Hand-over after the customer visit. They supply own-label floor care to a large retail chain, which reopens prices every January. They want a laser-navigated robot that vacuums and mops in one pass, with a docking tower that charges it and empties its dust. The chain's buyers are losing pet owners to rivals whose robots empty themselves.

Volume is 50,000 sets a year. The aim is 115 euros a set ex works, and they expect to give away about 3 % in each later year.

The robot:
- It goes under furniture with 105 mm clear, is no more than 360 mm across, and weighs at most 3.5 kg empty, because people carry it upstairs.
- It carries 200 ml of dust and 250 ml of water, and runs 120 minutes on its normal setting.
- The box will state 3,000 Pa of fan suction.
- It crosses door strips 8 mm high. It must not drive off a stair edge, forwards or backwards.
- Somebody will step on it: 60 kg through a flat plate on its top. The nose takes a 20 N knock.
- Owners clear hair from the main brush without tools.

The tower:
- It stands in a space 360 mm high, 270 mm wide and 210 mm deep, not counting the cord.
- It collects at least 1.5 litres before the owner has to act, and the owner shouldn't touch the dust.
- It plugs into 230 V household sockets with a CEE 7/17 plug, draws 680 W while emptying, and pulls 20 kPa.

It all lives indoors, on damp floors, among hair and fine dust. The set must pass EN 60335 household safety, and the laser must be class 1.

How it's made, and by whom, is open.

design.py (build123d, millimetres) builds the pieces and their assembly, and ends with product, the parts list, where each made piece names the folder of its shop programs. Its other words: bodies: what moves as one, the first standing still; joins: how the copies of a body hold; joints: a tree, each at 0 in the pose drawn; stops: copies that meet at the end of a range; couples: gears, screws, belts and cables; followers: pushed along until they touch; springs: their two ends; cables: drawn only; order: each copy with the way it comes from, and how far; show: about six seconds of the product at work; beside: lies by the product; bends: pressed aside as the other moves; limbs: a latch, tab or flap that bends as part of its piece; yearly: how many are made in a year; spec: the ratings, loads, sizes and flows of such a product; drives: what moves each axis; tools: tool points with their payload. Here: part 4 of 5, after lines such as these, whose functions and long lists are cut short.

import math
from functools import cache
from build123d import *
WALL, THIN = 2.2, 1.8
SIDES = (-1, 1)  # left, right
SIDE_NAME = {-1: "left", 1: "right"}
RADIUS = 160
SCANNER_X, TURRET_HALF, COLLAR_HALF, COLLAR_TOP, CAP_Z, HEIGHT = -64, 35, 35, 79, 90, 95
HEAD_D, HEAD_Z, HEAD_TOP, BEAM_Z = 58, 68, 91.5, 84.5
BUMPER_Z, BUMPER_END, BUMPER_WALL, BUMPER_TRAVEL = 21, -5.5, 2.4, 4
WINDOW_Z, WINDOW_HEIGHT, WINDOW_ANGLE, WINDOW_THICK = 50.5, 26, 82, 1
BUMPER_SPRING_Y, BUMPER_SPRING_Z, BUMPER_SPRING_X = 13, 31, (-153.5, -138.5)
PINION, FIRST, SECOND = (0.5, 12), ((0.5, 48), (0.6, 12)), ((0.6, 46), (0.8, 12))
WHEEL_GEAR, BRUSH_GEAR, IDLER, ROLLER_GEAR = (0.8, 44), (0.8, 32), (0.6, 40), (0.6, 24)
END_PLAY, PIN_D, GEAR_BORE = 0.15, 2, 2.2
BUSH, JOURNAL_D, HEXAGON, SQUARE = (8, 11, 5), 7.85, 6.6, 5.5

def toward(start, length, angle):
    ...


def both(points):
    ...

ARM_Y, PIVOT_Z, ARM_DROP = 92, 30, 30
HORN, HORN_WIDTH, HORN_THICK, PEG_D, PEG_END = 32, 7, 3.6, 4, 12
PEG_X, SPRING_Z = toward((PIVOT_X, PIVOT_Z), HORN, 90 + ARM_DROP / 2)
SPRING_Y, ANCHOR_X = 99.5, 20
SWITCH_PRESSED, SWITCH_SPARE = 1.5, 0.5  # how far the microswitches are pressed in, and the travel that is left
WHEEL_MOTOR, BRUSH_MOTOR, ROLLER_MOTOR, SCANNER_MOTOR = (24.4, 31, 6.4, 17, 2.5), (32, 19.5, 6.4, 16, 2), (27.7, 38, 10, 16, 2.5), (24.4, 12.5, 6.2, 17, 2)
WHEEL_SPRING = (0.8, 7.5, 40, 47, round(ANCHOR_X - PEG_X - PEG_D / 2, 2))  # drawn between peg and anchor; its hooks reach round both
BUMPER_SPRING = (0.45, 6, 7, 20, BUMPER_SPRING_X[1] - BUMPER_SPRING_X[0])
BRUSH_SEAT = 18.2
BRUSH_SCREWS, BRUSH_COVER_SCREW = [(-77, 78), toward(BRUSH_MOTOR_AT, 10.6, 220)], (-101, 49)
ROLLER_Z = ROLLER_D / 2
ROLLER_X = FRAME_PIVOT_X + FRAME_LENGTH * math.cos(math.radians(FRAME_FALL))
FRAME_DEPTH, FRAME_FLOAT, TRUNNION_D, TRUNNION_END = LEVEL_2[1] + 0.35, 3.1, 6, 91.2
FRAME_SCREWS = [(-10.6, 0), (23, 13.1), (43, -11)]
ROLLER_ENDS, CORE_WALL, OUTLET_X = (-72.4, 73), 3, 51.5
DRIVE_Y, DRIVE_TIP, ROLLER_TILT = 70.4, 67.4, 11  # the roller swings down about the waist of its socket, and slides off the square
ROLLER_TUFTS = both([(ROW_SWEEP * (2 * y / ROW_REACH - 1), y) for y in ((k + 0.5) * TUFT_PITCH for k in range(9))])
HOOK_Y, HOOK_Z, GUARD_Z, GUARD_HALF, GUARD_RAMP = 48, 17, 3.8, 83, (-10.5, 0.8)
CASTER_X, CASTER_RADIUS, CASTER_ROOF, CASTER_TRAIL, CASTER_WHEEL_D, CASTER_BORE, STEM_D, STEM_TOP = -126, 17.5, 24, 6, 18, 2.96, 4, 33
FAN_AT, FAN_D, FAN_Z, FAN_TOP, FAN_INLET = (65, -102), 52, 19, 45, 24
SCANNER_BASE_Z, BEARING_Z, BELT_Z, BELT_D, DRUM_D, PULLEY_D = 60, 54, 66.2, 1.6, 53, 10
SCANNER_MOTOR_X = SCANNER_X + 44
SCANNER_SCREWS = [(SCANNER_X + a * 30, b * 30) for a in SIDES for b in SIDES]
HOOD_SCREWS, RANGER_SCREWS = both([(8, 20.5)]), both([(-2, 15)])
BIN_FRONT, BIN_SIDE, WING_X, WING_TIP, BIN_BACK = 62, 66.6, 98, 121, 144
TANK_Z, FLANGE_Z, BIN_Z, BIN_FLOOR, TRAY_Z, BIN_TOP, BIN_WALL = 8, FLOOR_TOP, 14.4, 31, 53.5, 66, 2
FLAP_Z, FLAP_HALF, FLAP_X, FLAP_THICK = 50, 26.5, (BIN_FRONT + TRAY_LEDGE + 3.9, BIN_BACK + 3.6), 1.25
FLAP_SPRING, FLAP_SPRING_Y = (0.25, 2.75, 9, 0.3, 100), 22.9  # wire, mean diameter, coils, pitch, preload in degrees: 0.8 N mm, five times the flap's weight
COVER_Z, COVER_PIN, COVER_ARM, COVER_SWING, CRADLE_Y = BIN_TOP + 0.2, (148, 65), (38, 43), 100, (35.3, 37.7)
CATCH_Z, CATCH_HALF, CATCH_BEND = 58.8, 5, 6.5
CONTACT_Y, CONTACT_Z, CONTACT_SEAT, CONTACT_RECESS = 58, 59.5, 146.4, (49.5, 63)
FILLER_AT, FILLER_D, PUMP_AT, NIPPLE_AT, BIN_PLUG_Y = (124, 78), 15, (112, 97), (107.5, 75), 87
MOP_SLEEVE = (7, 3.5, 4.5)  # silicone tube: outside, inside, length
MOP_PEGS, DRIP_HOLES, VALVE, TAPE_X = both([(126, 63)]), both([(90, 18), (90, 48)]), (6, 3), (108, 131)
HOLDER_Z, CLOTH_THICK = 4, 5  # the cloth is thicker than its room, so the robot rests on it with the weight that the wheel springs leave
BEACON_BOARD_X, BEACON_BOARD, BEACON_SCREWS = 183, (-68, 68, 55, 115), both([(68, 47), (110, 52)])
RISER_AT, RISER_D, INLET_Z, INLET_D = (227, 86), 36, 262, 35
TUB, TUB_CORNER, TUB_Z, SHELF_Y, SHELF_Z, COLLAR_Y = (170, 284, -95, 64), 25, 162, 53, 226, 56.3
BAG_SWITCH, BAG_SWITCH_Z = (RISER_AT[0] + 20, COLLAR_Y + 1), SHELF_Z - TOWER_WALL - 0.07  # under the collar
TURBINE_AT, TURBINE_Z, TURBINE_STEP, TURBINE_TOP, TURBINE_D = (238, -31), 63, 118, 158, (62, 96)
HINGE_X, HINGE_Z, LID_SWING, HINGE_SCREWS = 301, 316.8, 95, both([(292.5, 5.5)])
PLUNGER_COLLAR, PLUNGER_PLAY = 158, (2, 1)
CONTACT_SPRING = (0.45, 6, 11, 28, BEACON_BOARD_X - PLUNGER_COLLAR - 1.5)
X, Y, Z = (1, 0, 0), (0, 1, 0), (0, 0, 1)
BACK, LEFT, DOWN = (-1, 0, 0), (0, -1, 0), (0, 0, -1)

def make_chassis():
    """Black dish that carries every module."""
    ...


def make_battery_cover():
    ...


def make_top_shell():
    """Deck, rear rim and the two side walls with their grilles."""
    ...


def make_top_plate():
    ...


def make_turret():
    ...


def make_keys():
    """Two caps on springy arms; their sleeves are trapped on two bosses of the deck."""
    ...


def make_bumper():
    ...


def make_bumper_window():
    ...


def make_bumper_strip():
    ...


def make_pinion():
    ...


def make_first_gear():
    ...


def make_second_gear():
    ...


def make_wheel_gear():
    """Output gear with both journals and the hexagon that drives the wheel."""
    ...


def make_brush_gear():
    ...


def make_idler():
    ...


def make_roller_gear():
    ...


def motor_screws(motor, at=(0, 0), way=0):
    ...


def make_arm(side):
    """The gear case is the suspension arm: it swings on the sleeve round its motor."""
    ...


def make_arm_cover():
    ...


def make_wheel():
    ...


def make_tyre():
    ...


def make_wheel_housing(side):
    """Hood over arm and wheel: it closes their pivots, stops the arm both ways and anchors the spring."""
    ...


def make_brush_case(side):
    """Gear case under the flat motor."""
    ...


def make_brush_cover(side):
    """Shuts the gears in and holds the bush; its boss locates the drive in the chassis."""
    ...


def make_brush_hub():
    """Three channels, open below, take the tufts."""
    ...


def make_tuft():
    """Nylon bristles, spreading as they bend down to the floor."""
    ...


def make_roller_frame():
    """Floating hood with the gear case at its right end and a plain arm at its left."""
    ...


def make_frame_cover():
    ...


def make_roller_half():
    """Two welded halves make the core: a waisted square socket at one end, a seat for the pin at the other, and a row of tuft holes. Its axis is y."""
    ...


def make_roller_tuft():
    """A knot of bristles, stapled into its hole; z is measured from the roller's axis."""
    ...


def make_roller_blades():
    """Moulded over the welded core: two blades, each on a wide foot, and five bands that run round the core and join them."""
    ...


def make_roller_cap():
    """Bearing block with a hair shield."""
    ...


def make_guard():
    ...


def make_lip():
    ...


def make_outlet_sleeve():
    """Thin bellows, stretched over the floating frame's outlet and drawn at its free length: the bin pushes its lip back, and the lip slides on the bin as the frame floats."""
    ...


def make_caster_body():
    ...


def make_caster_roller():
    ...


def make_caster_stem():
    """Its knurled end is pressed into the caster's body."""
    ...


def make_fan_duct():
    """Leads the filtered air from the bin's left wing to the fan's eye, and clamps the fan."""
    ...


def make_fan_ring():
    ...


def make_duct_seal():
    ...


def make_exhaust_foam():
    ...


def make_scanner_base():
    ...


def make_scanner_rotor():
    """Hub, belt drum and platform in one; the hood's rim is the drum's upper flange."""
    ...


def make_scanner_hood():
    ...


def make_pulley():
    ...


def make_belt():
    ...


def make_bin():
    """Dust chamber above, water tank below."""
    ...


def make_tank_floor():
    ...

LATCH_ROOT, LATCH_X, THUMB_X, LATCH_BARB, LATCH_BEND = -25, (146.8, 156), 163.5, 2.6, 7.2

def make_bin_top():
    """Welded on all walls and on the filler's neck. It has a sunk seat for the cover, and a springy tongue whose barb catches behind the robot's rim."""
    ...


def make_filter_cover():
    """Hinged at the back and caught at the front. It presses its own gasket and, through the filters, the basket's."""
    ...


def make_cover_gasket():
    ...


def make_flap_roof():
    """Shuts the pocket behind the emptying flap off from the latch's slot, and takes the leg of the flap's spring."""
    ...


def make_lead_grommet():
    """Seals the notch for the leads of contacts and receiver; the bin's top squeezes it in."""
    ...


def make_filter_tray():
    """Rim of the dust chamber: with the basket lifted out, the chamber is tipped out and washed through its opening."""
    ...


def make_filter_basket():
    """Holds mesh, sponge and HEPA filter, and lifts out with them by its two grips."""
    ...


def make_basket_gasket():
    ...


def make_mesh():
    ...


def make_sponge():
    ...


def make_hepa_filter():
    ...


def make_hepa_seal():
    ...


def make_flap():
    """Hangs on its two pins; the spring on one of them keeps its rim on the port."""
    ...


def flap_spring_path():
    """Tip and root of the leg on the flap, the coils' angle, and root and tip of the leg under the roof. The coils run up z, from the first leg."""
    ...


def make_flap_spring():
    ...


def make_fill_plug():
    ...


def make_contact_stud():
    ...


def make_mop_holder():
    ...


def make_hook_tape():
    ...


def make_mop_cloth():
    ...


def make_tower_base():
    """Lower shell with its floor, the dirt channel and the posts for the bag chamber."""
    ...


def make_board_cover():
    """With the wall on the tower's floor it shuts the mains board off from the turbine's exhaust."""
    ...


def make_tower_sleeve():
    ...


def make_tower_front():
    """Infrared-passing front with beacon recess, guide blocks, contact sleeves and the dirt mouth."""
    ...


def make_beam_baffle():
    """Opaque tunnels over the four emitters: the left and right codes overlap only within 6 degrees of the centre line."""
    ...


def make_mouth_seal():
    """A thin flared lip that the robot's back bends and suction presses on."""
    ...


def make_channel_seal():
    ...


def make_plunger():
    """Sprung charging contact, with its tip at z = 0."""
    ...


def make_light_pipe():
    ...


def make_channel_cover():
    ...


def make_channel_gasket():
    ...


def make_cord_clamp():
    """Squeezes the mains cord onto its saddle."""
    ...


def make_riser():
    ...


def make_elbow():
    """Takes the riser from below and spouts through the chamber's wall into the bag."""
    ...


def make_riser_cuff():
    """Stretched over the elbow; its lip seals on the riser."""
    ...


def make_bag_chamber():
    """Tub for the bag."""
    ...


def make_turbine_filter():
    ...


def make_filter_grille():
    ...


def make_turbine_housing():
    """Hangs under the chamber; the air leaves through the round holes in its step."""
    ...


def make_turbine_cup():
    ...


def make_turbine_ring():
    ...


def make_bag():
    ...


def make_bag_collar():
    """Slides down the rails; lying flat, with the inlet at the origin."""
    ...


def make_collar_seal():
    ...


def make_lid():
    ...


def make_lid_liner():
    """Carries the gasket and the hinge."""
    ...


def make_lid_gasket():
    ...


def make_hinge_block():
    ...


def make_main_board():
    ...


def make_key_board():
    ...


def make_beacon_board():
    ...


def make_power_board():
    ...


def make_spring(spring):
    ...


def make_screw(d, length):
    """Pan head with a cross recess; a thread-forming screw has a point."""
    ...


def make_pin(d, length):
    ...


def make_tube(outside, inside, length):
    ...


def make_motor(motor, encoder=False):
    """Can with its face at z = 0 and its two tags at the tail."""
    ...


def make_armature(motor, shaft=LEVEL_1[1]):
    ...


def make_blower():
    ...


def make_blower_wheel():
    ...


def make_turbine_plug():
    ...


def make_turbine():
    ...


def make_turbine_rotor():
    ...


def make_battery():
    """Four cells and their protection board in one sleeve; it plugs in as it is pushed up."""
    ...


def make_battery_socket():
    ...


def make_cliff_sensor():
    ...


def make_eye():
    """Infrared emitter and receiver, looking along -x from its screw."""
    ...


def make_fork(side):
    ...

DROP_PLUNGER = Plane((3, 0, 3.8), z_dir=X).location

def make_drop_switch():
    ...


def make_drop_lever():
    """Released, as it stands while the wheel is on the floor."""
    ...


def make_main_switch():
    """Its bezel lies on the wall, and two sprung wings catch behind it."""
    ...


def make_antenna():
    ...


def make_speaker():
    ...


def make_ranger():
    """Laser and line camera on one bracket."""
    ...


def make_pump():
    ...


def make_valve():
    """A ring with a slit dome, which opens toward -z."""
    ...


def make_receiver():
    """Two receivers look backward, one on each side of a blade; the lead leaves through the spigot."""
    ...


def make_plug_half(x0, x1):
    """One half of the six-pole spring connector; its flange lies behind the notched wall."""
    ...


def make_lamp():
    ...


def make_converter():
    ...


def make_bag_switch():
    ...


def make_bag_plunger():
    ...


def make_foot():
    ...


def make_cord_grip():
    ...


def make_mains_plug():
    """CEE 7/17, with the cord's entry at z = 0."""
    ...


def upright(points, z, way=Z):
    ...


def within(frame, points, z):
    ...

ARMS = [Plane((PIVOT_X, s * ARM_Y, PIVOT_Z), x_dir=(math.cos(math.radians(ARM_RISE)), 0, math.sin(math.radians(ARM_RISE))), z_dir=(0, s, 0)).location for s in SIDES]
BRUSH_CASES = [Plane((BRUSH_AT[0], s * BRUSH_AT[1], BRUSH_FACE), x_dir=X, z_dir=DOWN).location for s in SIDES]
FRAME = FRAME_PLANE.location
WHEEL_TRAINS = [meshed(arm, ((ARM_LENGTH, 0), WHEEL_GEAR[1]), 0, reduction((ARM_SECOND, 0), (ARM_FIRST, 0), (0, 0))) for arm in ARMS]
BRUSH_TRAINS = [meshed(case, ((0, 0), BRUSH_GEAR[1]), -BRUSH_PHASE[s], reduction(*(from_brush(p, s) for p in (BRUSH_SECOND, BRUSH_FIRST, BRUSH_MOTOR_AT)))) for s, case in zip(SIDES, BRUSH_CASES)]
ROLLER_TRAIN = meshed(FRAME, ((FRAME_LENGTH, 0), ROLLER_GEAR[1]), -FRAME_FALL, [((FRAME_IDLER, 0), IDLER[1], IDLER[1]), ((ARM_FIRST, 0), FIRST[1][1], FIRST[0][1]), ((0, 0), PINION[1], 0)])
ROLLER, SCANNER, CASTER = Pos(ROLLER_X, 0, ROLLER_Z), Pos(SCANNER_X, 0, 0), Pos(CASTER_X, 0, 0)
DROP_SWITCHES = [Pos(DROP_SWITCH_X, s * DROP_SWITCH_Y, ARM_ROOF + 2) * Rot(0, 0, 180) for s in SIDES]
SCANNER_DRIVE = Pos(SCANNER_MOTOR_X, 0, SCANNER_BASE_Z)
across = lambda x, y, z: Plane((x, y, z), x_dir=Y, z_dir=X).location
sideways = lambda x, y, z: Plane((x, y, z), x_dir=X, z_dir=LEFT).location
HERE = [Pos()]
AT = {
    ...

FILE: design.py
    "Brush case screw": upright([(x, s * y) for s in SIDES for x, y in BRUSH_SCREWS], BRUSH_SEAT - 2, DOWN),
    "Left brush cover": BRUSH_CASES[:1], "Right brush cover": BRUSH_CASES[1:], "Brush cover screw": upright(both([BRUSH_COVER_SCREW]), BRUSH_SEAT, DOWN),

    "Roller frame": HERE, "Guard": HERE, "Outlet sleeve": HERE, "Frame cover": [FRAME], "Roller motor": [FRAME], "Roller armature": [ROLLER_TRAIN[3]],
    "Idler": [ROLLER_TRAIN[1]], "Roller gear": [ROLLER_TRAIN[0]], "Frame screw": within(FRAME, FRAME_SCREWS, FRAME_DEPTH + THIN),
    "Roller half": [ROLLER * Rot(0, a, 0) for a in (0, 180)], "Roller blades": [ROLLER * Rot(0, 90, 0)],
    "Roller tuft": [ROLLER * Rot(0, a, 0) * Pos(*at) for a in (0, 180) for at in ROLLER_TUFTS],
    "Roller pin": [sideways(ROLLER_X, ROLLER_ENDS[0] + 7.6, ROLLER_Z)], "Roller cap": [sideways(ROLLER_X, ROLLER_ENDS[0] - 0.4, ROLLER_Z)],
    "Lip": [Pos(ROLLER_X + 18.6, 0, GUARD_Z - 3)],

    "Caster body": [CASTER], "Caster stem": [CASTER * Pos(0, 0, STEM_TOP)],
    "Caster roller": [sideways(CASTER_X + CASTER_TRAIL, 0, CASTER_WHEEL_D / 2)], "Caster pin": [sideways(CASTER_X + CASTER_TRAIL, 14, CASTER_WHEEL_D / 2)],

    "Scanner base": HERE, "Scanner rotor": [SCANNER], "Scanner hood": [SCANNER], "Ranger": [SCANNER],
    "Scanner screw": upright(SCANNER_SCREWS, SCANNER_BASE_Z, DOWN), "Head screw": [SCANNER * p for p in upright(RANGER_SCREWS + HOOD_SCREWS, HEAD_Z - 2, DOWN)],
    "Bearing outer ring": [SCANNER * Pos(0, 0, BEARING_Z)], "Bearing inner ring": [SCANNER * Pos(0, 0, BEARING_Z)],
    "Fixed coil": [SCANNER * Pos(0, 0, BEARING_Z - 1.2)], "Turning coil": [SCANNER * Pos(0, 0, BEARING_Z + 0.5)],
    "Scanner motor": [SCANNER_DRIVE], "Scanner armature": [SCANNER_DRIVE], "Pulley": [Pos(SCANNER_MOTOR_X, 0, BELT_Z)], "Belt": [SCANNER * Pos(0, 0, BELT_Z)],

    "Bin": HERE, "Tank floor": HERE, "Bin top": HERE, "Filter cover": HERE, "Filter tray": HERE, "Mop holder": HERE, "Mop cloth": HERE,
    "Mesh": [Pos(0, 0, TRAY_Z + 1.5)], "Sponge": [Pos(0, 0, TRAY_Z + 1.9)], "HEPA filter": [Pos(0, 0, TRAY_Z + 3.9)], "HEPA seal": [Pos(0, 0, TRAY_Z + 3.9)],
    "Filter basket": HERE, "Basket gasket": [Pos(0, 0, TRAY_Z + 1)], "Cover gasket": [Pos(0, 0, COVER_Z - 1.5)], "Dock receiver": HERE,
    "Valve": upright(DRIP_HOLES, TANK_Z + 0.3) + upright([NIPPLE_AT], BIN_FLOOR - 2), "Flap spring": [sideways(x, FLAP_SPRING_Y + flap_spring_path()[-1].Z, FLAP_Z) for x in FLAP_X],

    "Flap roof": HERE, "Lead grommet": HERE, "Mop sleeve": upright(MOP_PEGS, TANK_Z),
    "Flap": [Pos(x, 0, FLAP_Z) for x in FLAP_X], "Fill plug": [Pos(*FILLER_AT)], "Pump": [Pos(*PUMP_AT, BIN_FLOOR)],
    "Contact stud": [across(CONTACT_SEAT, s * CONTACT_Y, CONTACT_Z) for s in SIDES], "Bin connector": [Pos(WING_X + 0.05, BIN_PLUG_Y + 4, BIN_TOP - 9)],
    "Hook tape": [Pos(x, 0, HOLDER_Z - 0.5) for x in TAPE_X],
}


if __name__ == "__main__":
    def copies(name, piece):
        return [place * piece for place in AT[name]]

    assembly = Compound(children=[
        *copies("Tower base", make_tower_base()),  # Tower base
        *copies("Tower sleeve", make_tower_sleeve()),  # Tower sleeve
        *copies("Tower front", make_tower_front()),  # Tower front
        *copies("Mouth seal", make_mouth_seal()),  # Mouth seal
        *copies("Channel cover", make_channel_cover()),  # Channel cover
        *copies("Elbow", make_elbow()),  # Elbow
        *copies("Bag chamber", make_bag_chamber()),  # Bag chamber
        *copies("Turbine housing", make_turbine_housing()),  # Turbine housing
        *copies("Bag", make_bag()),  # Bag
        *copies("Lid", make_lid()),  # Lid
        *copies("Lid liner", make_lid_liner()),  # Lid liner
        *copies("Hinge block", make_hinge_block()),  # Hinge block
        *copies("Channel seal", make_channel_seal()),  # Channel seal
        *copies("Channel gasket", make_channel_gasket()),  # Channel gasket
        *copies("Channel screw", make_screw(2.2, 6.5)),  # Channel screw
        *copies("Foot", make_foot()),  # Foot
        *copies("Front screw", make_screw(2.2, 9.5)),  # Front screw
        *copies("Plunger", make_plunger()),  # Plunger
        *copies("Contact spring", make_spring(CONTACT_SPRING)),  # Contact spring
        *copies("Beacon board", make_beacon_board()),  # Beacon board
        *copies("Beacon screw", make_screw(2.2, 6.5)),  # Beacon screw
        *copies("Light pipe", make_light_pipe()),  # Light pipe
        *copies("Lamp", make_lamp()),  # Lamp
        *copies("Power board", make_power_board()),  # Power board
        *copies("Converter", make_converter()),  # Converter
        *copies("Power board screw", make_screw(2.9, 9.5)),  # Power board screw
        *copies("Board cover", make_board_cover()),  # Board cover
        *copies("Board cover screw", make_screw(2.2, 9.5)),  # Board cover screw
        *copies("Beam baffle", make_beam_baffle()),  # Beam baffle
        *copies("Turbine plug", make_turbine_plug()),  # Turbine plug
        *copies("Cord grip", make_cord_grip()),  # Cord grip
        *copies("Cord clamp", make_cord_clamp()),  # Cord clamp
        *copies("Clamp screw", make_screw(2.9, 9.5)),  # Clamp screw
        *copies("Mains plug", make_mains_plug()),  # Mains plug
        *copies("Riser", make_riser()),  # Riser
        *copies("Riser cuff", make_riser_cuff()),  # Riser cuff
        *copies("Post screw", make_screw(2.9, 13)),  # Post screw
        *copies("Turbine", make_turbine()),  # Turbine
        *copies("Turbine rotor", make_turbine_rotor()),  # Turbine rotor
        *copies("Turbine cup", make_turbine_cup()),  # Turbine cup
        *copies("Turbine ring", make_turbine_ring()),  # Turbine ring
        *copies("Turbine screw", make_screw(2.9, 13)),  # Turbine screw
        *copies("Turbine filter", make_turbine_filter()),  # Turbine filter
        *copies("Filter grille", make_filter_grille()),  # Filter grille
        *copies("Grille screw", make_screw(2.2, 6.5)),  # Grille screw
        *copies("Bag collar", make_bag_collar()),  # Bag collar
        *copies("Bag switch", make_bag_switch()),  # Bag switch
        *copies("Bag plunger", make_bag_plunger()),  # Bag plunger
        *copies("Collar seal", make_collar_seal()),  # Collar seal
        *copies("Lid gasket", make_lid_gasket()),  # Lid gasket
        *copies("Hinge pin", make_pin(3, 40)),  # Hinge pin
        *copies("Liner screw", make_screw(2.2, 9.5)),  # Liner screw
        *copies("Hinge screw", make_screw(2.2, 9.5)),  # Hinge screw
        *copies("Chassis", make_chassis()),  # Chassis
        *copies("Top shell", make_top_shell()),  # Top shell
        *copies("Top plate", make_top_plate()),  # Top plate
        *copies("Turret", make_turret()),  # Turret
        *copies("Keys", make_keys()),  # Keys
        *copies("Main switch", make_main_switch()),  # Main switch
        *copies("Battery", make_battery()),  # Battery
        *copies("Battery cover", make_battery_cover()),  # Battery cover
        *copies("Battery socket", make_battery_socket()),  # Battery socket
        *copies("Fan duct", make_fan_duct()),  # Fan duct
        *copies("Shell screw", make_screw(2.9, 13)),  # Shell screw
        *copies("Turret screw", make_screw(2.2, 9.5)),  # Turret screw
        *copies("Battery screw", make_screw(2.2, 6.5)),  # Battery screw
        *copies("Main board", make_main_board()),  # Main board
        *copies("Main board screw", make_screw(2.9, 9.5)),  # Main board screw
        *copies("Key board", make_key_board()),  # Key board
        *copies("Key board screw", make_screw(2.2, 6.5)),  # Key board screw
        *copies("Cliff sensor", make_cliff_sensor()),  # Cliff sensor
        *copies("Infrared sensor", make_eye()),  # Infrared sensor
        *copies("Left bumper switch", make_fork(-1)),  # Left bumper switch
        *copies("Right bumper switch", make_fork(1)),  # Right bumper switch
        *copies("Sensor screw", make_screw(2.2, 6.5)),  # Sensor screw
        *copies("Switch screw", make_screw(2.2, 6.5)),  # Switch screw
        *copies("Speaker", make_speaker()),  # Speaker
        *copies("Antenna", make_antenna()),  # Antenna
        *copies("Blower", make_blower()),  # Blower
        *copies("Blower wheel", make_blower_wheel()),  # Blower wheel
        *copies("Fan ring", make_fan_ring()),  # Fan ring
        *copies("Duct seal", make_duct_seal()),  # Duct seal
        *copies("Exhaust foam", make_exhaust_foam()),  # Exhaust foam
        *copies("Duct screw", make_screw(2.9, 9.5)),  # Duct screw
        *copies("Spring connector", make_plug_half(-2.8, -6)),  # Spring connector
        *copies("Bumper", make_bumper()),  # Bumper
        *copies("Bumper window", make_bumper_window()),  # Bumper window
        *copies("Bumper strip", make_bumper_strip()),  # Bumper strip
        *copies("Strip screw", make_screw(2.2, 6.5)),  # Strip screw
        *copies("Bumper spring", make_spring(BUMPER_SPRING)),  # Bumper spring
        *copies("Left arm", make_arm(-1)),  # Left arm
        *copies("Right arm", make_arm(1)),  # Right arm
        *copies("Arm cover", make_arm_cover()),  # Arm cover
        *copies("Wheel motor", make_motor(WHEEL_MOTOR, encoder=True)),  # Wheel motor
        *copies("Left wheel housing", make_wheel_housing(-1)),  # Left wheel housing
        *copies("Right wheel housing", make_wheel_housing(1)),  # Right wheel housing
        *copies("Pinion", make_pinion()),  # Pinion
        *copies("First gear", make_first_gear()),  # First gear
        *copies("Second gear", make_second_gear()),  # Second gear
        *copies("Wheel armature", make_armature(WHEEL_MOTOR)),  # Wheel armature
        *copies("Wheel gear", make_wheel_gear()),  # Wheel gear
        *copies("Wheel", make_wheel()),  # Wheel
        *copies("Tyre", make_tyre()),  # Tyre
        *copies("Wheel screw", make_screw(2.9, 9.5)),  # Wheel screw
        *copies("Gear pin", make_pin(PIN_D, 16)),  # Gear pin
        *copies("Brush pin", make_pin(PIN_D, 14)),  # Brush pin
        *copies("Frame pin", make_pin(PIN_D, 10)),  # Frame pin
        *copies("Bush", make_tube(BUSH[1], BUSH[0], BUSH[2])),  # Bush
        *copies("Motor screw", make_screw(2.5, 5)),  # Motor screw
        *copies("Small motor screw", make_screw(2, 4)),  # Small motor screw
        *copies("Arm screw", make_screw(2.2, 9.5)),  # Arm screw
        *copies("Housing screw", make_screw(2.9, 9.5)),  # Housing screw
        *copies("Wheel spring", make_spring(WHEEL_SPRING)),  # Wheel spring
        *copies("Drop switch", make_drop_switch()),  # Drop switch
        *copies("Drop lever", make_drop_lever()),  # Drop lever
        *copies("Left brush case", make_brush_case(-1)),  # Left brush case
        *copies("Right brush case", make_brush_case(1)),  # Right brush case
        *copies("Brush motor", make_motor(BRUSH_MOTOR)),  # Brush motor
        *copies("Brush armature", make_armature(BRUSH_MOTOR)),  # Brush armature
        *copies("Brush gear", make_brush_gear()),  # Brush gear
        *copies("Brush hub", make_brush_hub()),  # Brush hub
        *copies("Tuft", make_tuft()),  # Tuft
        *copies("Hub screw", make_screw(2.2, 6.5)),  # Hub screw
        *copies("Brush case screw", make_screw(2.2, 9.5)),  # Brush case screw
        *copies("Left brush cover", make_brush_cover(-1)),  # Left brush cover
        *copies("Right brush cover", make_brush_cover(1)),  # Right brush cover
        *copies("Brush cover screw", make_screw(2.2, 6.5)),  # Brush cover screw
        *copies("Roller frame", make_roller_frame()),  # Roller frame
        *copies("Guard", make_guard()),  # Guard
        *copies("Outlet sleeve", make_outlet_sleeve()),  # Outlet sleeve
        *copies("Frame cover", make_frame_cover()),  # Frame cover
        *copies("Roller motor", make_motor(ROLLER_MOTOR)),  # Roller motor
        *copies("Roller armature", make_armature(ROLLER_MOTOR)),  # Roller armature
        *copies("Idler", make_idler()),  # Idler
        *copies("Roller gear", make_roller_gear()),  # Roller gear
        *copies("Frame screw", make_screw(2.2, 6.5)),  # Frame screw
        *copies("Roller half", make_roller_half()),  # Roller half
        *copies("Roller tuft", make_roller_tuft()),  # Roller tuft
        *copies("Roller blades", make_roller_blades()),  # Roller blades
        *copies("Roller pin", make_pin(3, 12)),  # Roller pin
        *copies("Roller cap", make_roller_cap()),  # Roller cap
        *copies("Lip", make_lip()),  # Lip
        *copies("Caster body", make_caster_body()),  # Caster body
        *copies("Caster stem", make_caster_stem()),  # Caster stem
        *copies("Caster roller", make_caster_roller()),  # Caster roller
        *copies("Caster pin", make_pin(3, 28)),  # Caster pin
        *copies("Scanner base", make_scanner_base()),  # Scanner base
        *copies("Scanner rotor", make_scanner_rotor()),  # Scanner rotor
        *copies("Scanner hood", make_scanner_hood()),  # Scanner hood
        *copies("Ranger", make_ranger()),  # Ranger
        *copies("Scanner screw", make_screw(2.9, 9.5)),  # Scanner screw
        *copies("Head screw", make_screw(2.2, 6.5)),  # Head screw
        *copies("Bearing outer ring", make_tube(32, 23.9, 7)),  # Bearing outer ring
        *copies("Bearing inner ring", make_tube(23.8, 20, 7)),  # Bearing inner ring
        *copies("Fixed coil", make_tube(12, 4, 8)),  # Fixed coil
        *copies("Turning coil", make_tube(16.35, 13, 6)),  # Turning coil
        *copies("Scanner motor", make_motor(SCANNER_MOTOR)),  # Scanner motor
        *copies("Scanner armature", make_armature(SCANNER_MOTOR, 8.4)),  # Scanner armature
        *copies("Pulley", make_pulley()),  # Pulley
        *copies("Belt", make_belt()),  # Belt
        *copies("Bin", make_bin()),  # Bin
        *copies("Tank floor", make_tank_floor()),  # Tank floor
        *copies("Bin top", make_bin_top()),  # Bin top
        *copies("Filter cover", make_filter_cover()),  # Filter cover
        *copies("Filter tray", make_filter_tray()),  # Filter tray
        *copies("Mop holder", make_mop_holder()),  # Mop holder
        *copies("Mop cloth", make_mop_cloth()),  # Mop cloth
        *copies("Mesh", make_mesh()),  # Mesh
        *copies("Sponge", make_sponge()),  # Sponge
        *copies("HEPA filter", make_hepa_filter()),  # HEPA filter
        *copies("HEPA seal", make_hepa_seal()),  # HEPA seal
        *copies("Flap roof", make_flap_roof()),  # Flap roof
        *copies("Lead grommet", make_lead_grommet()),  # Lead grommet
        *copies("Mop sleeve", make_tube(*MOP_SLEEVE)),  # Mop sleeve
        *copies("Flap", make_flap()),  # Flap
        *copies("Fill plug", make_fill_plug()),  # Fill plug
        *copies("Pump", make_pump()),  # Pump
        *copies("Contact stud", make_contact_stud()),  # Contact stud
        *copies("Bin connector", make_plug_half(2.1, 5)),  # Bin connector
        *copies("Filter basket", make_filter_basket()),  # Filter basket
        *copies("Basket gasket", make_basket_gasket()),  # Basket gasket
        *copies("Cover gasket", make_cover_gasket()),  # Cover gasket
        *copies("Dock receiver", make_receiver()),  # Dock receiver
        *copies("Valve", make_valve()),  # Valve
        *copies("Flap spring", make_flap_spring()),  # Flap spring
        *copies("Hook tape", make_hook_tape()),  # Hook tape
    ])


# ---------------------------------------------------------------- product
def every(*names):
    return [f"{name}-{k + 1}" for name in names for k in range(len(AT[name]))]


def some(name, *numbers):
    return [f"{name}-{n}" for n in numbers]


def half(k, *names):
    """The copies of the left (0) or right (1) side, of pieces that only these two sides have."""
    return [copy for name in names for copy in every(name)[k * len(AT[name]) // 2:(k + 1) * len(AT[name]) // 2]]


def spot(place):
    return [round(v, 3) for v in place.position]


WHITE, BLACK, GREY, NATURAL, SMOKE = "#ececee plastic", "#1b1b1d plastic", "#8d9094 plastic", "#f1eee2 plastic", "#3b4148 plastic"
MADE = {  # (material, finish): pieces
    ("ABS", WHITE): ["Top shell", "Turret", "Bumper", "Tower sleeve", "Lid"],
    ("ABS V0", WHITE): ["Tower base", "Bag chamber", "Board cover"],
    ("ABS", BLACK): ["Chassis", "Battery cover", "Bumper strip", "Left wheel housing", "Right wheel housing", "Wheel", "Left brush case", "Right brush case",
                     "Beam baffle", "Roller frame", "Frame cover", "Fan duct", "Scanner hood"],
    ("ABS", GREY): ["Guard", "Roller half", "Filter tray", "Filter basket", "Flap roof", "Flap", "Mop holder", "Lid liner", "Elbow", "Filter grille"],
    ("ABS", SMOKE): ["Bin", "Tank floor", "Bin top", "Filter cover"],
    ("PC", "#0e0e10 plastic"): ["Bumper window", "Tower front"],
    ("PC", "#f4f6fb plastic"): ["Keys"],
    ("PC", "clear"): ["Light pipe", "Channel cover"],
    ("PP V0", BLACK): ["Turbine housing"],
    ("card", "#d9d2c0 card"): ["Bag collar"],
    ("PVC", GREY): ["Riser"],
    ("acetal (POM)", NATURAL): ["Pinion", "Second gear", "Idler", "Roller cap", "Pulley", "Hinge block"],
    ("acetal (POM)", BLACK): ["Caster roller"],
    ("PA6", "#e4dcc0 plastic"): ["First gear", "Wheel gear", "Brush gear", "Roller gear"],
    ("PA6", BLACK): ["Left arm", "Right arm", "Arm cover", "Left brush cover", "Right brush cover", "Caster body", "Brush hub", "Scanner base", "Scanner rotor", "Cord clamp"],
    ("TPE", "black rubber"): ["Tyre"],
    ("TPE", "#c8641e rubber"): ["Roller blades"],
    ("rubber EPDM", "black rubber"): ["Lip", "Turbine cup", "Turbine ring", "Mouth seal", "Riser cuff", "Lead grommet"],
    ("silicone", "grey rubber"): ["Fill plug", "Outlet sleeve"],
    ("foam", "dark grey foam"): ["Fan ring", "Duct seal", "Exhaust foam", "Sponge", "Channel seal", "Channel gasket", "Collar seal", "Lid gasket", "Turbine filter", "Basket gasket", "Cover gasket"],
    ("felt", "#9aa7b4 felt"): ["Mop cloth"],
    ("brass C260", "nickel"): ["Contact stud", "Plunger"],
    ("cold-heading steel C10C", "zinc steel"): ["Caster stem"],
    ("spring steel", "steel"): ["Wheel spring", "Bumper spring", "Contact spring"],
    ("stainless spring steel 301", "steel"): ["Flap spring"],
    ("FR4", "green"): ["Main board", "Key board", "Beacon board", "Power board"],
}
STANDARD = {
    "TAPPING 2.2x6.5": ["Channel screw", "Brush cover screw", "Beacon screw", "Battery screw", "Key board screw", "Sensor screw", "Switch screw", "Strip screw", "Hub screw", "Frame screw", "Head screw", "Grille screw"],
    "TAPPING 2.2x9.5": ["Front screw", "Liner screw", "Hinge screw", "Turret screw", "Arm screw", "Brush case screw", "Board cover screw"],
    "TAPPING 2.9x9.5": ["Power board screw", "Clamp screw", "Main board screw", "Duct screw", "Wheel screw", "Housing screw", "Scanner screw"],
    "TAPPING 2.9x13": ["Post screw", "Turbine screw", "Shell screw"],
    "ISO7045 M2.5x5": ["Motor screw"], "ISO7045 M2x4": ["Small motor screw"],  # both with a locking patch
    "ISO2338 2x16": ["Gear pin"], "ISO2338 2x10": ["Frame pin"], "ISO2338 3x12": ["Roller pin"], "ISO2338 3x40": ["Hinge pin"],
    "BEARING 6804": ["Bearing outer ring", "Bearing inner ring"], "FOOT 12x2": ["Foot"],
}
BOUGHT = {  # what it is: (piece, material, finish, grams), ...
    "brushed DC motor 370, 12 V 4 W, 4800 rpm, with Hall encoder and knurled shaft": [("Wheel motor", "steel", "zinc steel", 40), ("Wheel armature", "steel", "steel", 18)],
    "flat brushed DC motor 500, 12 V 1.5 W, 6100 rpm, with knurled shaft": [("Brush motor", "steel", "zinc steel", 32), ("Brush armature", "steel", "steel", 13)],
    "brushed DC motor 385, 14.4 V 12 W, 9600 rpm, with knurled shaft": [("Roller motor", "steel", "zinc steel", 56), ("Roller armature", "steel", "steel", 26)],
    "flat brushed DC motor 300, 5 V 0.5 W, with knurled shaft": [("Scanner motor", "steel", "zinc steel", 15), ("Scanner armature", "steel", "steel", 6)],
    "brushless blower motor 14.4 V 25 W, 3000 Pa, with driver and ball bearings": [("Blower", "PA6-GF30", BLACK, 85), ("Blower wheel", "PA6-GF30", NATURAL, 25)],
    "universal vacuum motor 230 V 680 W with thermal cutout, suppression chokes, keyed socket and ball bearings": [("Turbine", "steel", "zinc steel", 620), ("Turbine rotor", "steel", "aluminium", 300)],
    "keyed angle plug, 2 poles, 250 V 10 A": [("Turbine plug", "PA6", NATURAL, 2)],
    "lithium-ion battery pack 4 x 18650, 14.4 V 3200 mAh 10 A, with protection board and thermistor": [("Battery", "steel", "#2a62b8 plastic", 200)],
    "battery socket, 3 poles, 15 A": [("Battery socket", "PA6", BLACK, 2)],
    "toughened glass plate 298 x 2, cut and printed behind": [("Top plate", "glass", "#e6e6e9 paint", 320)],
    "oval snap-in rocker switch 21 x 13, 24 V 12 A": [("Main switch", "PA6", BLACK, 4)],
    "infrared cliff sensor module 3.3 V": [("Cliff sensor", "PC", BLACK, 2)],
    "infrared proximity sensor module 3.3 V": [("Infrared sensor", "PC", BLACK, 2)],
    "slotted optical switch, ear on the left": [("Left bumper switch", "PC", BLACK, 1)],
    "slotted optical switch, ear on the right": [("Right bumper switch", "PC", BLACK, 1)],
    "subminiature microswitch with lever": [("Drop switch", "PA6", BLACK, 0.8), ("Drop lever", "PA6", GREY, 0.1)],
    "sealed plunger microswitch": [("Bag switch", "PA6", BLACK, 1), ("Bag plunger", "PA6", GREY, 0.1)],
    "loudspeaker 28 mm, 8 ohm 1 W": [("Speaker", "steel", "zinc steel", 8)],
    "self-adhesive 2.4 GHz foil antenna 40 x 8": [("Antenna", "PET", BLACK, 0.5)],
    "spring-pin connector, 6 poles, 2 A": [("Spring connector", "PA6", BLACK, 2)],
    "contact pad block, 6 poles, 2 A": [("Bin connector", "PA6", BLACK, 2)],
    "micro diaphragm air pump 5 V 0.5 W, 30 kPa": [("Pump", "PA6", GREY, 12)],
    "silicone slit valve 6 mm, one-way, opens at 5 kPa": [("Valve", "silicone", "grey rubber", 0.05)],
    "potted twin infrared receiver 38 kHz, 5 V, with centre blade": [("Dock receiver", "PC", "#0e0e10 plastic", 2)],
    "laser triangulation module, class 1, 1 W, with tuned rectifier and 5 V regulator for its coil, index switch and optical link": [("Ranger", "PC", "#0e0e10 plastic", 22)],
    "wireless power coil 47 uH, sending, with photodiode": [("Fixed coil", "copper", "copper", 4)],
    "wireless power coil 47 uH, receiving": [("Turning coil", "copper", "copper", 3)],
    "round drive belt 1.6 mm, 190 long before it is stretched on": [("Belt", "rubber", "black rubber", 0.5)],
    "grooved pin ISO 8741, 2 x 14": [("Brush pin", "steel", "steel", 0.35)],
    "grooved pin ISO 8741, 3 x 28": [("Caster pin", "steel", "steel", 1.5)],
    "silicone tube 3.5 x 7, cut to 4.5": [("Mop sleeve", "silicone", "grey rubber", 0.15)],
    "sintered bronze bush 8 x 11 x 5": [("Bush", "sintered bronze", "bronze", 1.6)],
    "nylon bristle tuft 59 mm": [("Tuft", "PA6", "#111111 plastic", 0.5)],
    "nylon bristle tuft 12 mm, with staple": [("Roller tuft", "PA6", "#111111 plastic", 0.06)],
    "polyester filter mesh": [("Mesh", "PET", WHITE, 1)],
    "pleated HEPA filter 96 x 56 with foam edge": [("HEPA filter", "PET", WHITE, 9), ("HEPA seal", "foam", "dark grey foam", 0.2)],
    "self-adhesive hook tape 20 mm": [("Hook tape", "PA6", BLACK, 1)],
    "nonwoven filter bag 2 l": [("Bag", "fabric", "white fabric", 18)],
    "encapsulated AC-DC converter 230 V to 19 V 1 A, for board mounting": [("Converter", "PBT-GF30", BLACK, 59)],
    "LED 3 mm, white 20 mA": [("Lamp", "PC", "clear", 0.2)],
    "rubber strain relief grommet, moulded on a 5.6 mm cord": [("Cord grip", "rubber", "black rubber", 1)],
    "moulded mains plug CEE 7/17, 250 V 16 A, with 1.5 m of cord": [("Mains plug", "PVC", BLACK, 110)],
}
pieces = {name: {"folder": name.lower().replace(" ", "_"), "material": material, "finish": finish} for (material, finish), names in MADE.items() for name in names}
pieces |= {name: {"bought": what} for what, names in STANDARD.items() for name in names}
pieces |= {name: {"bought": what, "material": material, "finish": finish, "grams": grams} for what, parts in BOUGHT.items() for name, material, finish, grams in parts}
for name, motor in (("Wheel motor", WHEEL_MOTOR), ("Brush motor", BRUSH_MOTOR), ("Roller motor", ROLLER_MOTOR), ("Scanner motor", SCANNER_MOTOR)):
    pieces[name]["threads"] = [{"male": False, "d": motor[4], "pitch": {2: 0.4, 2.5: 0.45}[motor[4]], "from": [x, y, 0], "to": [x, y, -3.5]} for x, y in motor_screws(motor)]
pieces["Tuft"]["flexible"] = True

bodies = {
    "tower": [],
    "robot": every("Chassis", "Top shell", "Top plate", "Turret", "Keys", "Main switch", "Battery", "Battery socket", "Battery cover", "Fan duct", "Shell screw", "Turret screw", "Battery screw", "Main board",
                   "Main board screw", "Key board", "Key board screw", "Cliff sensor", "Infrared sensor", "Left bumper switch", "Right bumper switch", "Sensor screw", "Switch screw", "Speaker", "Antenna",
                   "Blower", "Fan ring", "Duct seal", "Exhaust foam", "Duct screw", "Spring connector", "Bumper spring", "Left wheel housing", "Right wheel housing", "Housing screw",
                   "Wheel spring", "Drop switch", "Left brush case", "Right brush case", "Left brush cover", "Right brush cover", "Brush cover screw", "Brush motor", "Brush pin", "Brush case screw", "Small motor screw", "Scanner base", "Scanner screw",
                   "Bearing outer ring", "Fixed coil", "Scanner motor", "Belt") + some("Gear pin", 5, 6, 7, 8) + some("Bush", 5, 6),
    "bumper": every("Bumper", "Bumper window", "Bumper strip", "Strip screw"),
    "roller frame": every("Roller frame", "Guard", "Lip", "Outlet sleeve", "Frame cover", "Roller motor", "Frame screw", "Frame pin", "Roller cap") + some("Motor screw", 5, 6) + ["Bush-7"],
    "roller": every("Roller gear", "Roller half", "Roller tuft", "Roller blades", "Roller pin"),
    "roller idler": ["Idler-1"], "roller first gear": ["First gear-5"], "roller motor": ["Pinion-5", "Roller armature-1"],
    "caster": every("Caster body", "Caster stem", "Caster pin"), "caster roller": ["Caster roller-1"],
    "scanner": every("Scanner rotor", "Scanner hood", "Ranger", "Head screw", "Bearing inner ring", "Turning coil"), "scanner motor": ["Scanner armature-1", "Pulley-1"],
    "fan": ["Blower wheel-1"],
    "bin": every("Bin", "Tank floor", "Bin top", "Filter basket", "Basket gasket", "Filter tray", "Mop holder", "Mop cloth", "Mesh", "Sponge", "HEPA filter", "HEPA seal", "Fill plug", "Pump", "Contact stud",
                 "Bin connector", "Dock receiver", "Valve", "Flap spring", "Hook tape", "Flap roof", "Lead grommet", "Mop sleeve"),
    "bin cover": every("Filter cover", "Cover gasket"),
    "inlet flap": ["Flap-1"], "emptying flap": ["Flap-2"],
    "lid": every("Lid", "Lid liner", "Lid gasket", "Hinge pin", "Liner screw"), "bag": every("Bag", "Bag collar", "Collar seal"), "bag switch": ["Bag plunger-1"], "tower fan": ["Turbine rotor-1"],
}


def hinge(name, on, at, axis, **more):
    return {"name": name, "type": "hinge", "on": on, "moves": name, "at": at, "axis": axis, **more}


def slide(name, on, at, axis, travel, **more):
    return {"name": name, "type": "slide", "on": on, "moves": name, "at": at, "axis": axis, "range": travel, **more}


def geared(chain):
    """Couples along (joint, copy, teeth toward the motor, teeth toward the output), from the output back."""
    return [{"follows": b[0], "drive": a[0], "ratio": -a[2] / b[3], "between": [b[1], a[1]]} for a, b in zip(chain, chain[1:])]


UNDOCKED, BIN_OUT = {"travel.slide": 300}, 105
joints = [
    # Nothing guides the robot: it stands by its tower, and drives and turns anywhere on its two wheels
    {"name": "travel", "type": "turn-slide", "on": "tower", "moves": "robot", "at": [0, 0, 0], "axis": BACK, "about": Z, "range": {"slide": [0, 400], "turn": [-180, 180]}, "loose": True,
     "after": {"travel.slide": 60}},
    slide("bumper", "robot", [-RADIUS, 0, WINDOW_Z], X, [0, BUMPER_TRAVEL]),
    hinge("roller frame", "robot", spot(FRAME), Y, range=[-FRAME_FLOAT, FRAME_FLOAT], holds_by="load", lifted=True),
    *(hinge(name, "roller frame", spot(place), Y) for name, place in zip(("roller", "roller idler", "roller first gear", "roller motor"), ROLLER_TRAIN)),
    hinge("caster", "robot", [CASTER_X, 0, CASTER_ROOF], Z),
    hinge("caster roller", "caster", spot(AT["Caster roller"][0]), LEFT),
    hinge("scanner", "robot", [SCANNER_X, 0, BELT_Z], Z),
    hinge("scanner motor", "robot", [SCANNER_MOTOR_X, 0, BELT_Z], Z),
    hinge("fan", "robot", [*FAN_AT, FAN_Z + 10], Z),
    slide("bin", "robot", [WING_X, 0, BIN_FLOOR], X, [0, BIN_OUT], comes_out=True, after={**UNDOCKED, "bin latch": LATCH_BEND}),
    hinge("bin cover", "bin", [COVER_PIN[0], 0, COVER_PIN[1]], Y, range=[0, COVER_SWING], holds_by=["Filter cover-1", "Bin-1"], after={**UNDOCKED, "bin latch": LATCH_BEND, "bin": BIN_OUT, "cover catch": CATCH_BEND}),
    # The air lifts each flap as far as its flow needs, and its spring shuts it.
    *(hinge(name, "bin", [x, 0, FLAP_Z], LEFT, range=[0, 70], holds_by="load") for name, x in zip(("inlet flap", "emptying flap"), FLAP_X)),
    hinge("lid", "tower", [HINGE_X, 0, HINGE_Z], Y, range=[0, LID_SWING], holds_by="hand"),  # its weight shuts it, and suction presses it on its gasket
    slide("bag", "tower", [RISER_AT[0], COLLAR_Y, INLET_Z], Z, [0, 155], comes_out=True, holds_by="hand", after={"lid": LID_SWING}),  # its weight and its seal's friction keep it down
    slide("bag switch", "tower", [*BAG_SWITCH, BAG_SWITCH_Z], Z, [0, SWITCH_PRESSED], after={"lid": LID_SWING, "bag": 10}),
    hinge("tower fan", "tower", [*TURBINE_AT, TURBINE_STEP], Z),
]
couples = geared([("roller", "Roller gear-1", ROLLER_GEAR[1], 0), ("roller idler", "Idler-1", IDLER[1], IDLER[1]), ("roller first gear", "First gear-5", FIRST[0][1], FIRST[1][1]), ("roller motor", "Pinion-5", 0, PINION[1])])
couples.append({"follows": "scanner motor", "drive": "scanner", "between": ["Pulley-1", "Scanner rotor-1"], "belt": "Belt-1"})
drives = [
    {"joint": "roller", "by": ["Roller motor-1", "Roller armature-1"], "rated": 0.06, "peak": 0.18, "speed": 7200},
    {"joint": "scanner", "by": ["Scanner motor-1", "Scanner armature-1"], "rated": 0.004, "peak": 0.012, "speed": 1800},
    {"joint": "fan", "by": ["Blower-1", "Blower wheel-1"], "rated": 0.01, "peak": 0.02, "speed": 108000},
    {"joint": "tower fan", "by": ["Turbine-1", "Turbine rotor-1"], "rated": 0.14, "peak": 0.4, "speed": 180000},
]
stops = [
    {"joint": "bumper", "at": 0, "between": ["Bumper strip-1", "Chassis-1"]}, {"joint": "bumper", "at": BUMPER_TRAVEL, "between": ["Bumper-1", "Chassis-1"]},
    {"joint": "roller frame", "at": FRAME_FLOAT, "between": ["Roller frame-1", "Chassis-1"]}, {"joint": "roller frame", "at": -FRAME_FLOAT, "between": ["Guard-1", "Chassis-1"]},
    {"joint": "lid", "at": LID_SWING, "between": ["Lid liner-1", "Bag chamber-1"]}, {"joint": "bin cover", "at": COVER_SWING, "between": ["Filter cover-1", "Bin top-1"]},
    {"joint": "bag", "at": 0, "between": ["Bag collar-1", "Bag chamber-1"]},
]
springs = [{"copy": copy, "from": [flap, spot(place * Pos(flap_spring_path()[0]))], "to": ["bin", spot(place * Pos(flap_spring_path()[-1]))]}
           for copy, flap, place in zip(every("Flap spring"), ("inlet flap", "emptying flap"), AT["Flap spring"])]
followers = [{"joint": "bag switch", "between": ["Bag plunger-1", "Bag collar-1"], "toward": 1}]

joins = [
    ["Top plate-1", "Top shell-1", "glue"], ["Main switch-1", "Top shell-1", "snap"], ["Bumper window-1", "Bumper-1", "glue"], ["Speaker-1", "Chassis-1", "glue"], ["Antenna-1", "Left wheel housing-1", "glue"],
    ["Exhaust foam-1", "Blower-1", "glue"], ["Fan ring-1", "Chassis-1", "glue"], ["Fan ring-2", "Blower-1", "glue"], ["Duct seal-1", "Fan duct-1", "glue"], ["Spring connector-1", "Chassis-1", "glue"],
    ["Battery socket-1", "Chassis-1", "glue"],
    *([copy, "Chassis-1", "glue"] for copy in every("Cliff sensor")),
    *([copy, "Roller frame-1", "press"] for copy in every("Frame pin") + ["Bush-7"]),
    ["Guard-1", "Roller frame-1", "snap"], ["Lip-1", "Guard-1", "glue"], ["Outlet sleeve-1", "Roller frame-1", "press"], ["Pinion-5", "Roller armature-1", "press"],
    ["Roller half-1", "Roller half-2", "weld"], ["Roller pin-1", "Roller half-2", "glue"],
    *(["Roller blades-1", copy, "overmould"] for copy in every("Roller half")), *([copy, f"Roller half-{k + 1}", "press"] for k in (0, 1) for copy in half(k, "Roller tuft")),
    ["Caster stem-1", "Caster body-1", "press"], ["Caster pin-1", "Caster body-1", "press"],
    ["Bearing outer ring-1", "Scanner base-1", "glue"], ["Bearing inner ring-1", "Scanner rotor-1", "glue"], ["Fixed coil-1", "Scanner base-1", "glue"], ["Turning coil-1", "Scanner rotor-1", "glue"],
    ["Pulley-1", "Scanner armature-1", "press"],
    ["Tank floor-1", "Bin-1", "weld"], ["Fill plug-1", "Bin-1", "press"], ["Pump-1", "Bin-1", "glue"], ["Bin connector-1", "Bin-1", "glue"], ["Filter tray-1", "Bin-1", "weld"], ["Bin top-1", "Bin-1", "weld"],
    ["Basket gasket-1", "Filter basket-1", "glue"], ["Cover gasket-1", "Filter cover-1", "glue"], ["Dock receiver-1", "Bin-1", "glue"],
    *([copy, "Tank floor-1", "press"] for copy in some("Valve", 1, 2, 3, 4)), ["Valve-5", "Bin-1", "press"],
    *([copy, "Bin-1", "press"] for copy in every("Contact stud")), ["Flap roof-1", "Bin-1", "weld"],
    *([copy, other, "press"] for copy in every("Mop sleeve") for other in ("Tank floor-1", "Mop holder-1")),
    *([copy, other, how] for copy in every("Hook tape") for other, how in (("Mop holder-1", "glue"), ("Mop cloth-1", "sew"))),  # the cloth clings to the hooks and peels off
    *([copy, "Tower base-1", "glue"] for copy in every("Foot", "Channel seal", "Riser")), ["Cord grip-1", "Tower base-1", "snap"], ["Light pipe-1", "Tower base-1", "glue"], ["Lamp-1", "Light pipe-1", "glue"],
    ["Converter-1", "Power board-1", "solder"], ["Mouth seal-1", "Tower front-1", "press"], ["Elbow-1", "Bag chamber-1", "glue"], ["Bag switch-1", "Bag chamber-1", "glue"],
    ["Hinge pin-1", "Lid liner-1", "press"], ["Turbine plug-1", "Turbine-1", "press"], ["Riser cuff-1", "Elbow-1", "press"], ["Channel gasket-1", "Channel cover-1", "glue"], ["Lid gasket-1", "Lid liner-1", "glue"], ["Bag-1", "Bag collar-1", "glue"], ["Collar seal-1", "Bag collar-1", "glue"],
]


def put(copies, way=Z, travel=25):
    return {"put": [copies] if isinstance(copies, str) else copies, "from": way, "travel": travel}


def group(name, first, *steps):
    return {"group": name, "steps": [{"put": [first]}, *steps]}


modules = []
for k, s in enumerate(SIDES):
    side, n, out, inward = SIDE_NAME[s], k + 1, (0, s, 0), (0, -s, 0)
    arm, housing, case, cover = (f"{side.capitalize()} {piece}-1" for piece in ("arm", "wheel housing", "brush case", "brush cover"))
    pins, bushes, motor_fixing = some("Gear pin", 2 * n - 1, 2 * n), some("Bush", 2 * n - 1, 2 * n), some("Motor screw", 2 * n - 1, 2 * n)
    brush_pins = some("Gear pin", 2 * n + 3, 2 * n + 4) + [f"Brush pin-{n}"]
    bodies |= {f"{side} arm": [arm, *half(k, "Arm cover", "Wheel motor", "Arm screw"), *pins, *bushes, *motor_fixing], f"{side} wheel": half(k, "Wheel gear", "Wheel", "Tyre", "Wheel screw"),
               f"{side} brush": half(k, "Brush gear", "Brush hub", "Tuft", "Hub screw"), f"{side} contact": [f"Plunger-{n}"], f"{side} drop switch": [f"Drop lever-{n}"]}
    joints.append(hinge(f"{side} arm", "robot", spot(ARMS[k]), Y, range=[0, ARM_DROP], lifted=True))
    joints.append(slide(f"{side} contact", "tower", spot(AT["Plunger"][k]), X, [-PLUNGER_PLAY[0], PLUNGER_PLAY[1]], after=UNDOCKED))
    joints.append(slide(f"{side} drop switch", "robot", spot(DROP_SWITCHES[k] * DROP_PLUNGER), X, [0, SWITCH_PRESSED]))
    followers.append({"joint": f"{side} drop switch", "between": [f"Drop lever-{n}", arm], "toward": -1})
    for what, on, axis, train, gear, m in (("wheel", f"{side} arm", LEFT, WHEEL_TRAINS[k], WHEEL_GEAR, n), ("brush", "robot", (0, 0, s), BRUSH_TRAINS[k], BRUSH_GEAR, n + 2)):
        names = [f"{side} {what}{stage}" for stage in ("", " second gear", " first gear", " motor")]
        armature = f"{what.capitalize()} armature-{n}"
        bodies |= {names[1]: [f"Second gear-{m}"], names[2]: [f"First gear-{m}"], names[3]: [f"Pinion-{m}", armature]}
        joints += [hinge(name, on, spot(place), axis) for name, place in zip(names, train)]
        couples += geared([(names[0], f"{what.capitalize()} gear-{n}", gear[1], 0), (names[1], f"Second gear-{m}", SECOND[0][1], SECOND[1][1]),
                           (names[2], f"First gear-{m}", FIRST[0][1], FIRST[1][1]), (names[3], f"Pinion-{m}", 0, PINION[1])])
        joins.append([f"Pinion-{m}", armature, "press"])
    drives += [{"joint": f"{side} wheel", "by": [f"Wheel motor-{n}", f"Wheel armature-{n}"], "rated": 0.25, "peak": 0.8, "speed": 520},
               {"joint": f"{side} brush", "by": [f"Brush motor-{n}", f"Brush armature-{n}"], "rated": 0.03, "peak": 0.15, "speed": 900}]
    stops += [{"joint": f"{side} arm", "at": at, "between": [arm, housing]} for at in (0, ARM_DROP)]
    stops += [{"joint": f"{side} contact", "at": at, "between": [f"Plunger-{n}", other]} for at, other in ((-PLUNGER_PLAY[0], "Tower front-1"), (PLUNGER_PLAY[1], "Beacon board-1"))]
    springs += [{"copy": f"Wheel spring-{n}", "from": [f"{side} arm", [PEG_X + PEG_D / 2, s * SPRING_Y, SPRING_Z]], "to": ["robot", [ANCHOR_X, s * SPRING_Y, SPRING_Z]]},
                {"copy": f"Bumper spring-{n}", "from": ["bumper", [BUMPER_SPRING_X[0], s * BUMPER_SPRING_Y, BUMPER_SPRING_Z]], "to": ["robot", [BUMPER_SPRING_X[1], s * BUMPER_SPRING_Y, BUMPER_SPRING_Z]]},
                {"copy": f"Contact spring-{n}", "from": [f"{side} contact", [PLUNGER_COLLAR + 1.5, s * CONTACT_Y, CONTACT_Z]], "to": ["tower", [BEACON_BOARD_X, s * CONTACT_Y, CONTACT_Z]]}]
    joins += [*([copy, arm, "press"] for copy in pins + bushes[:1]), [bushes[1], f"Arm cover-{n}", "press"], [f"Drop switch-{n}", housing, "glue"],
              [f"Tyre-{n}", f"Wheel-{n}", "press"],  # stretched over the rim's keys
              *([copy, case, "press"] for copy in brush_pins), [f"Bush-{n + 4}", cover, "press"], *([copy, f"Brush hub-{n}", "weld"] for copy in half(k, "Tuft"))]
    modules += [
        group(f"{side} wheel module", arm, put(half(k, "Wheel motor", "Wheel armature"), inward), put(motor_fixing, out), put(f"Pinion-{n}", out), put(pins + bushes[:1], out),
              put(f"First gear-{n}", out), put(f"Second gear-{n}", out), put(f"Wheel gear-{n}", out), put(f"Arm cover-{n}", out), put(bushes[1], out), put(half(k, "Arm screw"), out),
              put(f"Wheel-{n}", out), put(f"Tyre-{n}", out), put(f"Wheel screw-{n}", out)),
        group(f"{side} brush drive", case, put(half(k, "Brush motor", "Brush armature")), put(some("Small motor screw", 2 * n - 1, 2 * n), DOWN), put(f"Pinion-{n + 2}", DOWN), put(brush_pins, DOWN),
              put(f"First gear-{n + 2}", DOWN), put(f"Second gear-{n + 2}", DOWN), put(f"Brush gear-{n}", DOWN), put(cover, DOWN), put(f"Bush-{n + 4}", DOWN), put(f"Brush cover screw-{n}", DOWN)),
        group(f"{side} brush", f"Brush hub-{n}", put(half(k, "Tuft"), DOWN, 10))]

order = [
    {"put": ["Tower base-1"]}, group("channel cover", "Channel cover-1", put("Channel gasket-1")), put("@channel cover", DOWN),
    put(every("Channel screw", "Foot"), DOWN), put("Power board-1", Z, 150), put("Converter-1", Z, 150), put(every("Power board screw"), Z, 150),
    put("Cord grip-1", X), put("Cord clamp-1", Z, 150), put(every("Clamp screw"), Z, 150), put("Board cover-1", Z, 150), put(every("Board cover screw"), Z, 150),
    put("Light pipe-1", X, 12), put("Lamp-1", X, 12), put("Channel seal-1", BACK, 40),
    group("beacon", "Beacon board-1", put("Beam baffle-1", BACK), put(some("Beacon screw", 5, 6), X)),
    group("front", "Tower front-1", put(every("Plunger"), X, 55), put(every("Contact spring"), X, 45), put("@beacon", X), put(some("Beacon screw", 1, 2, 3, 4), X), put("Mouth seal-1", BACK, 35)),
    put("@front", BACK, 50), put(some("Front screw", 1, 2), DOWN, 12), put(some("Front screw", 3, 4), Z, 12), put("Riser-1", Z, 100), put("Tower sleeve-1", Z, 100),
    group("turbine", "Turbine housing-1", put("Turbine cup-1", Z, 100), put(every("Turbine", "Turbine rotor"), Z, 100), put("Turbine ring-1")),
    group("bag", "Bag collar-1", put("Bag-1", LEFT), put("Collar seal-1", Y)),
    group("lid", "Lid liner-1", put("Hinge block-1"), put("Hinge pin-1", Y, 45), put("Lid gasket-1", DOWN), put("Lid-1"), put(every("Liner screw"), DOWN)),
    group("chamber", "Bag chamber-1", put(every("Bag switch", "Bag plunger"), DOWN, 75), put("Elbow-1", Y, 60), put("Riser cuff-1", DOWN, 80), put("@turbine", DOWN), put(every("Turbine screw"), DOWN),
          put("Turbine filter-1", Z, 160), put("Filter grille-1", Z, 160), put("Grille screw-1", Z, 160), put("@bag", Z, 160), put("@lid"), put(every("Hinge screw"), DOWN),
          put("Turbine plug-1", DOWN)),  # with the chamber held over the tower: the turbine's and the bag switch's leads reach that far
    put("@chamber", Z, 270), put(every("Post screw"), DOWN, 165), put("Mains plug-1"),
    *modules,
    group("roller", "Roller half-2", put("Roller pin-1"), put("Roller half-1"), {"put": ["Roller blades-1"], "in_place": "poured"},
          put(half(0, "Roller tuft"), Z, 15), put(half(1, "Roller tuft"), DOWN, 15), put("Roller cap-1", LEFT)),
    group("roller module", "Roller frame-1", put(every("Roller motor", "Roller armature"), LEFT), put(some("Motor screw", 5, 6), Y), put("Pinion-5", Y), put(every("Frame pin") + ["Bush-7"], Y),
          put("First gear-5", Y), put("Roller gear-1", Y), put("Idler-1", Y), put("Frame cover-1", Y), put(every("Frame screw"), Y), put("Outlet sleeve-1", X)),
    group("guard", "Guard-1", put("Lip-1", DOWN)),
    group("caster", "Caster body-1", put("Caster roller-1", DOWN), put("Caster pin-1", Y, 35)),
    group("head", "Scanner rotor-1", put("Turning coil-1", DOWN), put("Ranger-1"), put(some("Head screw", 1, 2), DOWN), put("Scanner hood-1", Z, 30), put(some("Head screw", 3, 4), DOWN)),
    group("scanner", "Scanner base-1", put(every("Bearing outer ring", "Bearing inner ring")), put("Fixed coil-1"), put(every("Scanner motor", "Scanner armature"), DOWN),
          put(some("Small motor screw", 5, 6)), put("Pulley-1"), put("@head"), {"put": ["Belt-1"], "in_place": "wound"}),
    group("top", "Top shell-1", put("Top plate-1"), put("Turret-1"), put(every("Turret screw"), DOWN), put("Keys-1", DOWN, 60), put("Key board-1", DOWN, 50), put(every("Key board screw"), DOWN),
          put("@scanner", DOWN, 75), put(every("Scanner screw"), DOWN), put("Main switch-1", LEFT)),
    group("bumper", "Bumper-1", put("Bumper window-1", BACK, 140), put(every("Bumper spring"), X)),
    *(group(f"flap {n}", f"Flap-{n}", put(f"Flap spring-{n}", Y, 10)) for n in (1, 2)),
    group("filters", "Filter basket-1", put("Basket gasket-1", DOWN), put("Mesh-1"), put("Sponge-1"), put(every("HEPA filter", "HEPA seal"))),
    group("bin cover", "Filter cover-1", put("Cover gasket-1", DOWN)),
    group("bin", "Bin-1", put("Valve-5", DOWN), put("Tank floor-1", DOWN), put(some("Valve", 1, 2, 3, 4), DOWN), put("@flap 1", Z, 40), put("@flap 2", Z, 40), put(every("Pump", "Bin connector"), Z, 40),
          put(every("Filter tray", "Flap roof")), put(every("Contact stud", "Dock receiver"), X), put("Lead grommet-1"), put("Bin top-1"), put("@filters"),
          put("@bin cover") | {"turn": {"at": [COVER_PIN[0], 0, COVER_PIN[1]], "axis": Y, "angle": 90}}, put("Fill plug-1"), put(every("Mop sleeve"), DOWN), put("Mop holder-1", DOWN),
          put(every("Hook tape"), DOWN), put("Mop cloth-1", DOWN)),
    group("robot", "Chassis-1", put("@caster", DOWN), put("Caster stem-1"), put("Battery socket-1", DOWN, 35), put(every("Cliff sensor", "Speaker", "Spring connector"), Z, 70),
          put(["@left brush drive"], Z, 70), put(["@right brush drive"], Z, 70), put(every("Brush case screw"), DOWN),
          put("@roller module", Z, 75), put("@left wheel module", Z, 75), put("@right wheel module", Z, 75), put(every("Left wheel housing", "Right wheel housing"), Z, 50),
          put(every("Housing screw"), Z, 50), *(put(half(k, "Drop switch", "Drop lever"), Z, 50) for k in (0, 1)), put(every("Wheel spring", "Antenna")),
          put("Fan ring-1", Z, 60), put(every("Blower", "Blower wheel"), Z, 60), put("Exhaust foam-1", Z, 60), put("Fan ring-2", Z, 35), put("Fan duct-1", Z, 35), put(every("Duct screw"), Z, 35),
          put("Duct seal-1", X), put(every("Left bumper switch", "Right bumper switch"), Z, 50), put(every("Switch screw"), Z, 50), put(every("Infrared sensor"), Z, 35), put(every("Sensor screw"), Z, 35),
          put("Main board-1", Z, 40), put(every("Main board screw"), Z, 40), put("@bumper", Z, 60), put("Bumper strip-1", DOWN, 35), put(every("Strip screw"), DOWN),
          put("@top", Z, 70), put(every("Shell screw"), DOWN, 70), put("Battery-1", DOWN, 35), put("Battery cover-1", DOWN), put(every("Battery screw"), DOWN),
          {"put": ["@roller"], "turn": {"at": [ROLLER_X, DRIVE_Y, ROLLER_Z], "axis": X, "angle": ROLLER_TILT}, "path": [[0, *(round(v, 2) for v in toward((0, 0), 9, 180 + ROLLER_TILT))], [0, 0, -45]]}, put("@guard", DOWN),
          put("@left brush", DOWN), put("@right brush", DOWN), put(every("Hub screw"), DOWN), put("@bin", X, BIN_OUT)),
    put("@robot", BACK, 60),
]

# Rails. Tower: 230 V, 3.2 A from the cord, through the power board's fuse and past its X capacitor and varistor, to its relay (turbine) and its converter (19 V, 1 A). The beacon board
# makes 5 V for its controller, lamp and bag switch, and switches the 19 V to the emitters, the relay's coil and, once it has felt the robot's 10k on them, the two plungers.
# Its shunt reads the charging current: three pauses in it start the turbine.
# Robot: 14.4 V, 8.4 A peak from the pack (10 A), through its socket (15 A), the fuse (10 A) and the main switch (12 A), which cuts every drive off the pack. It feeds two H-bridges (wheels,
# 1.2 A each), low-side switches with shunts (roller, held to 2.5 A; side brushes 0.4 A each, with resettable fuses), the blower's own driver (1.8 A) and the bridge of the ranger's
# tuned coil (0.15 A). A step-down (0.7 A) gives 5 V, 1.7 A: scanner motor, pump, dock receiver and speaker amplifier. A regulator gives 3.3 V, 0.5 A: controller, navigation module,
# gyro, encoders, keys and all other sensors. The studs bring 19 V, 0.8 A through the spring connector, to the step-down and to a self-contained charger (16.76 V, 0.7 A).
def cable(d, body, *points, start=None, finish="black rubber"):
    """A cable through points of one body; its first may lie on another."""
    ways = [(Vector(b) - Vector(a)).normalized() for a, b in zip(points, points[1:])]
    ways = [ways[0], *((a + b).normalized() for a, b in zip(ways, ways[1:])), ways[-1]]
    owners = [start or body] + [body] * (len(points) - 1)
    return {"d": d, "finish": finish, "through": [[owner, [round(v, 2) for v in point], [round(v, 3) for v in way]] for owner, point, way in zip(owners, points, ways)]}
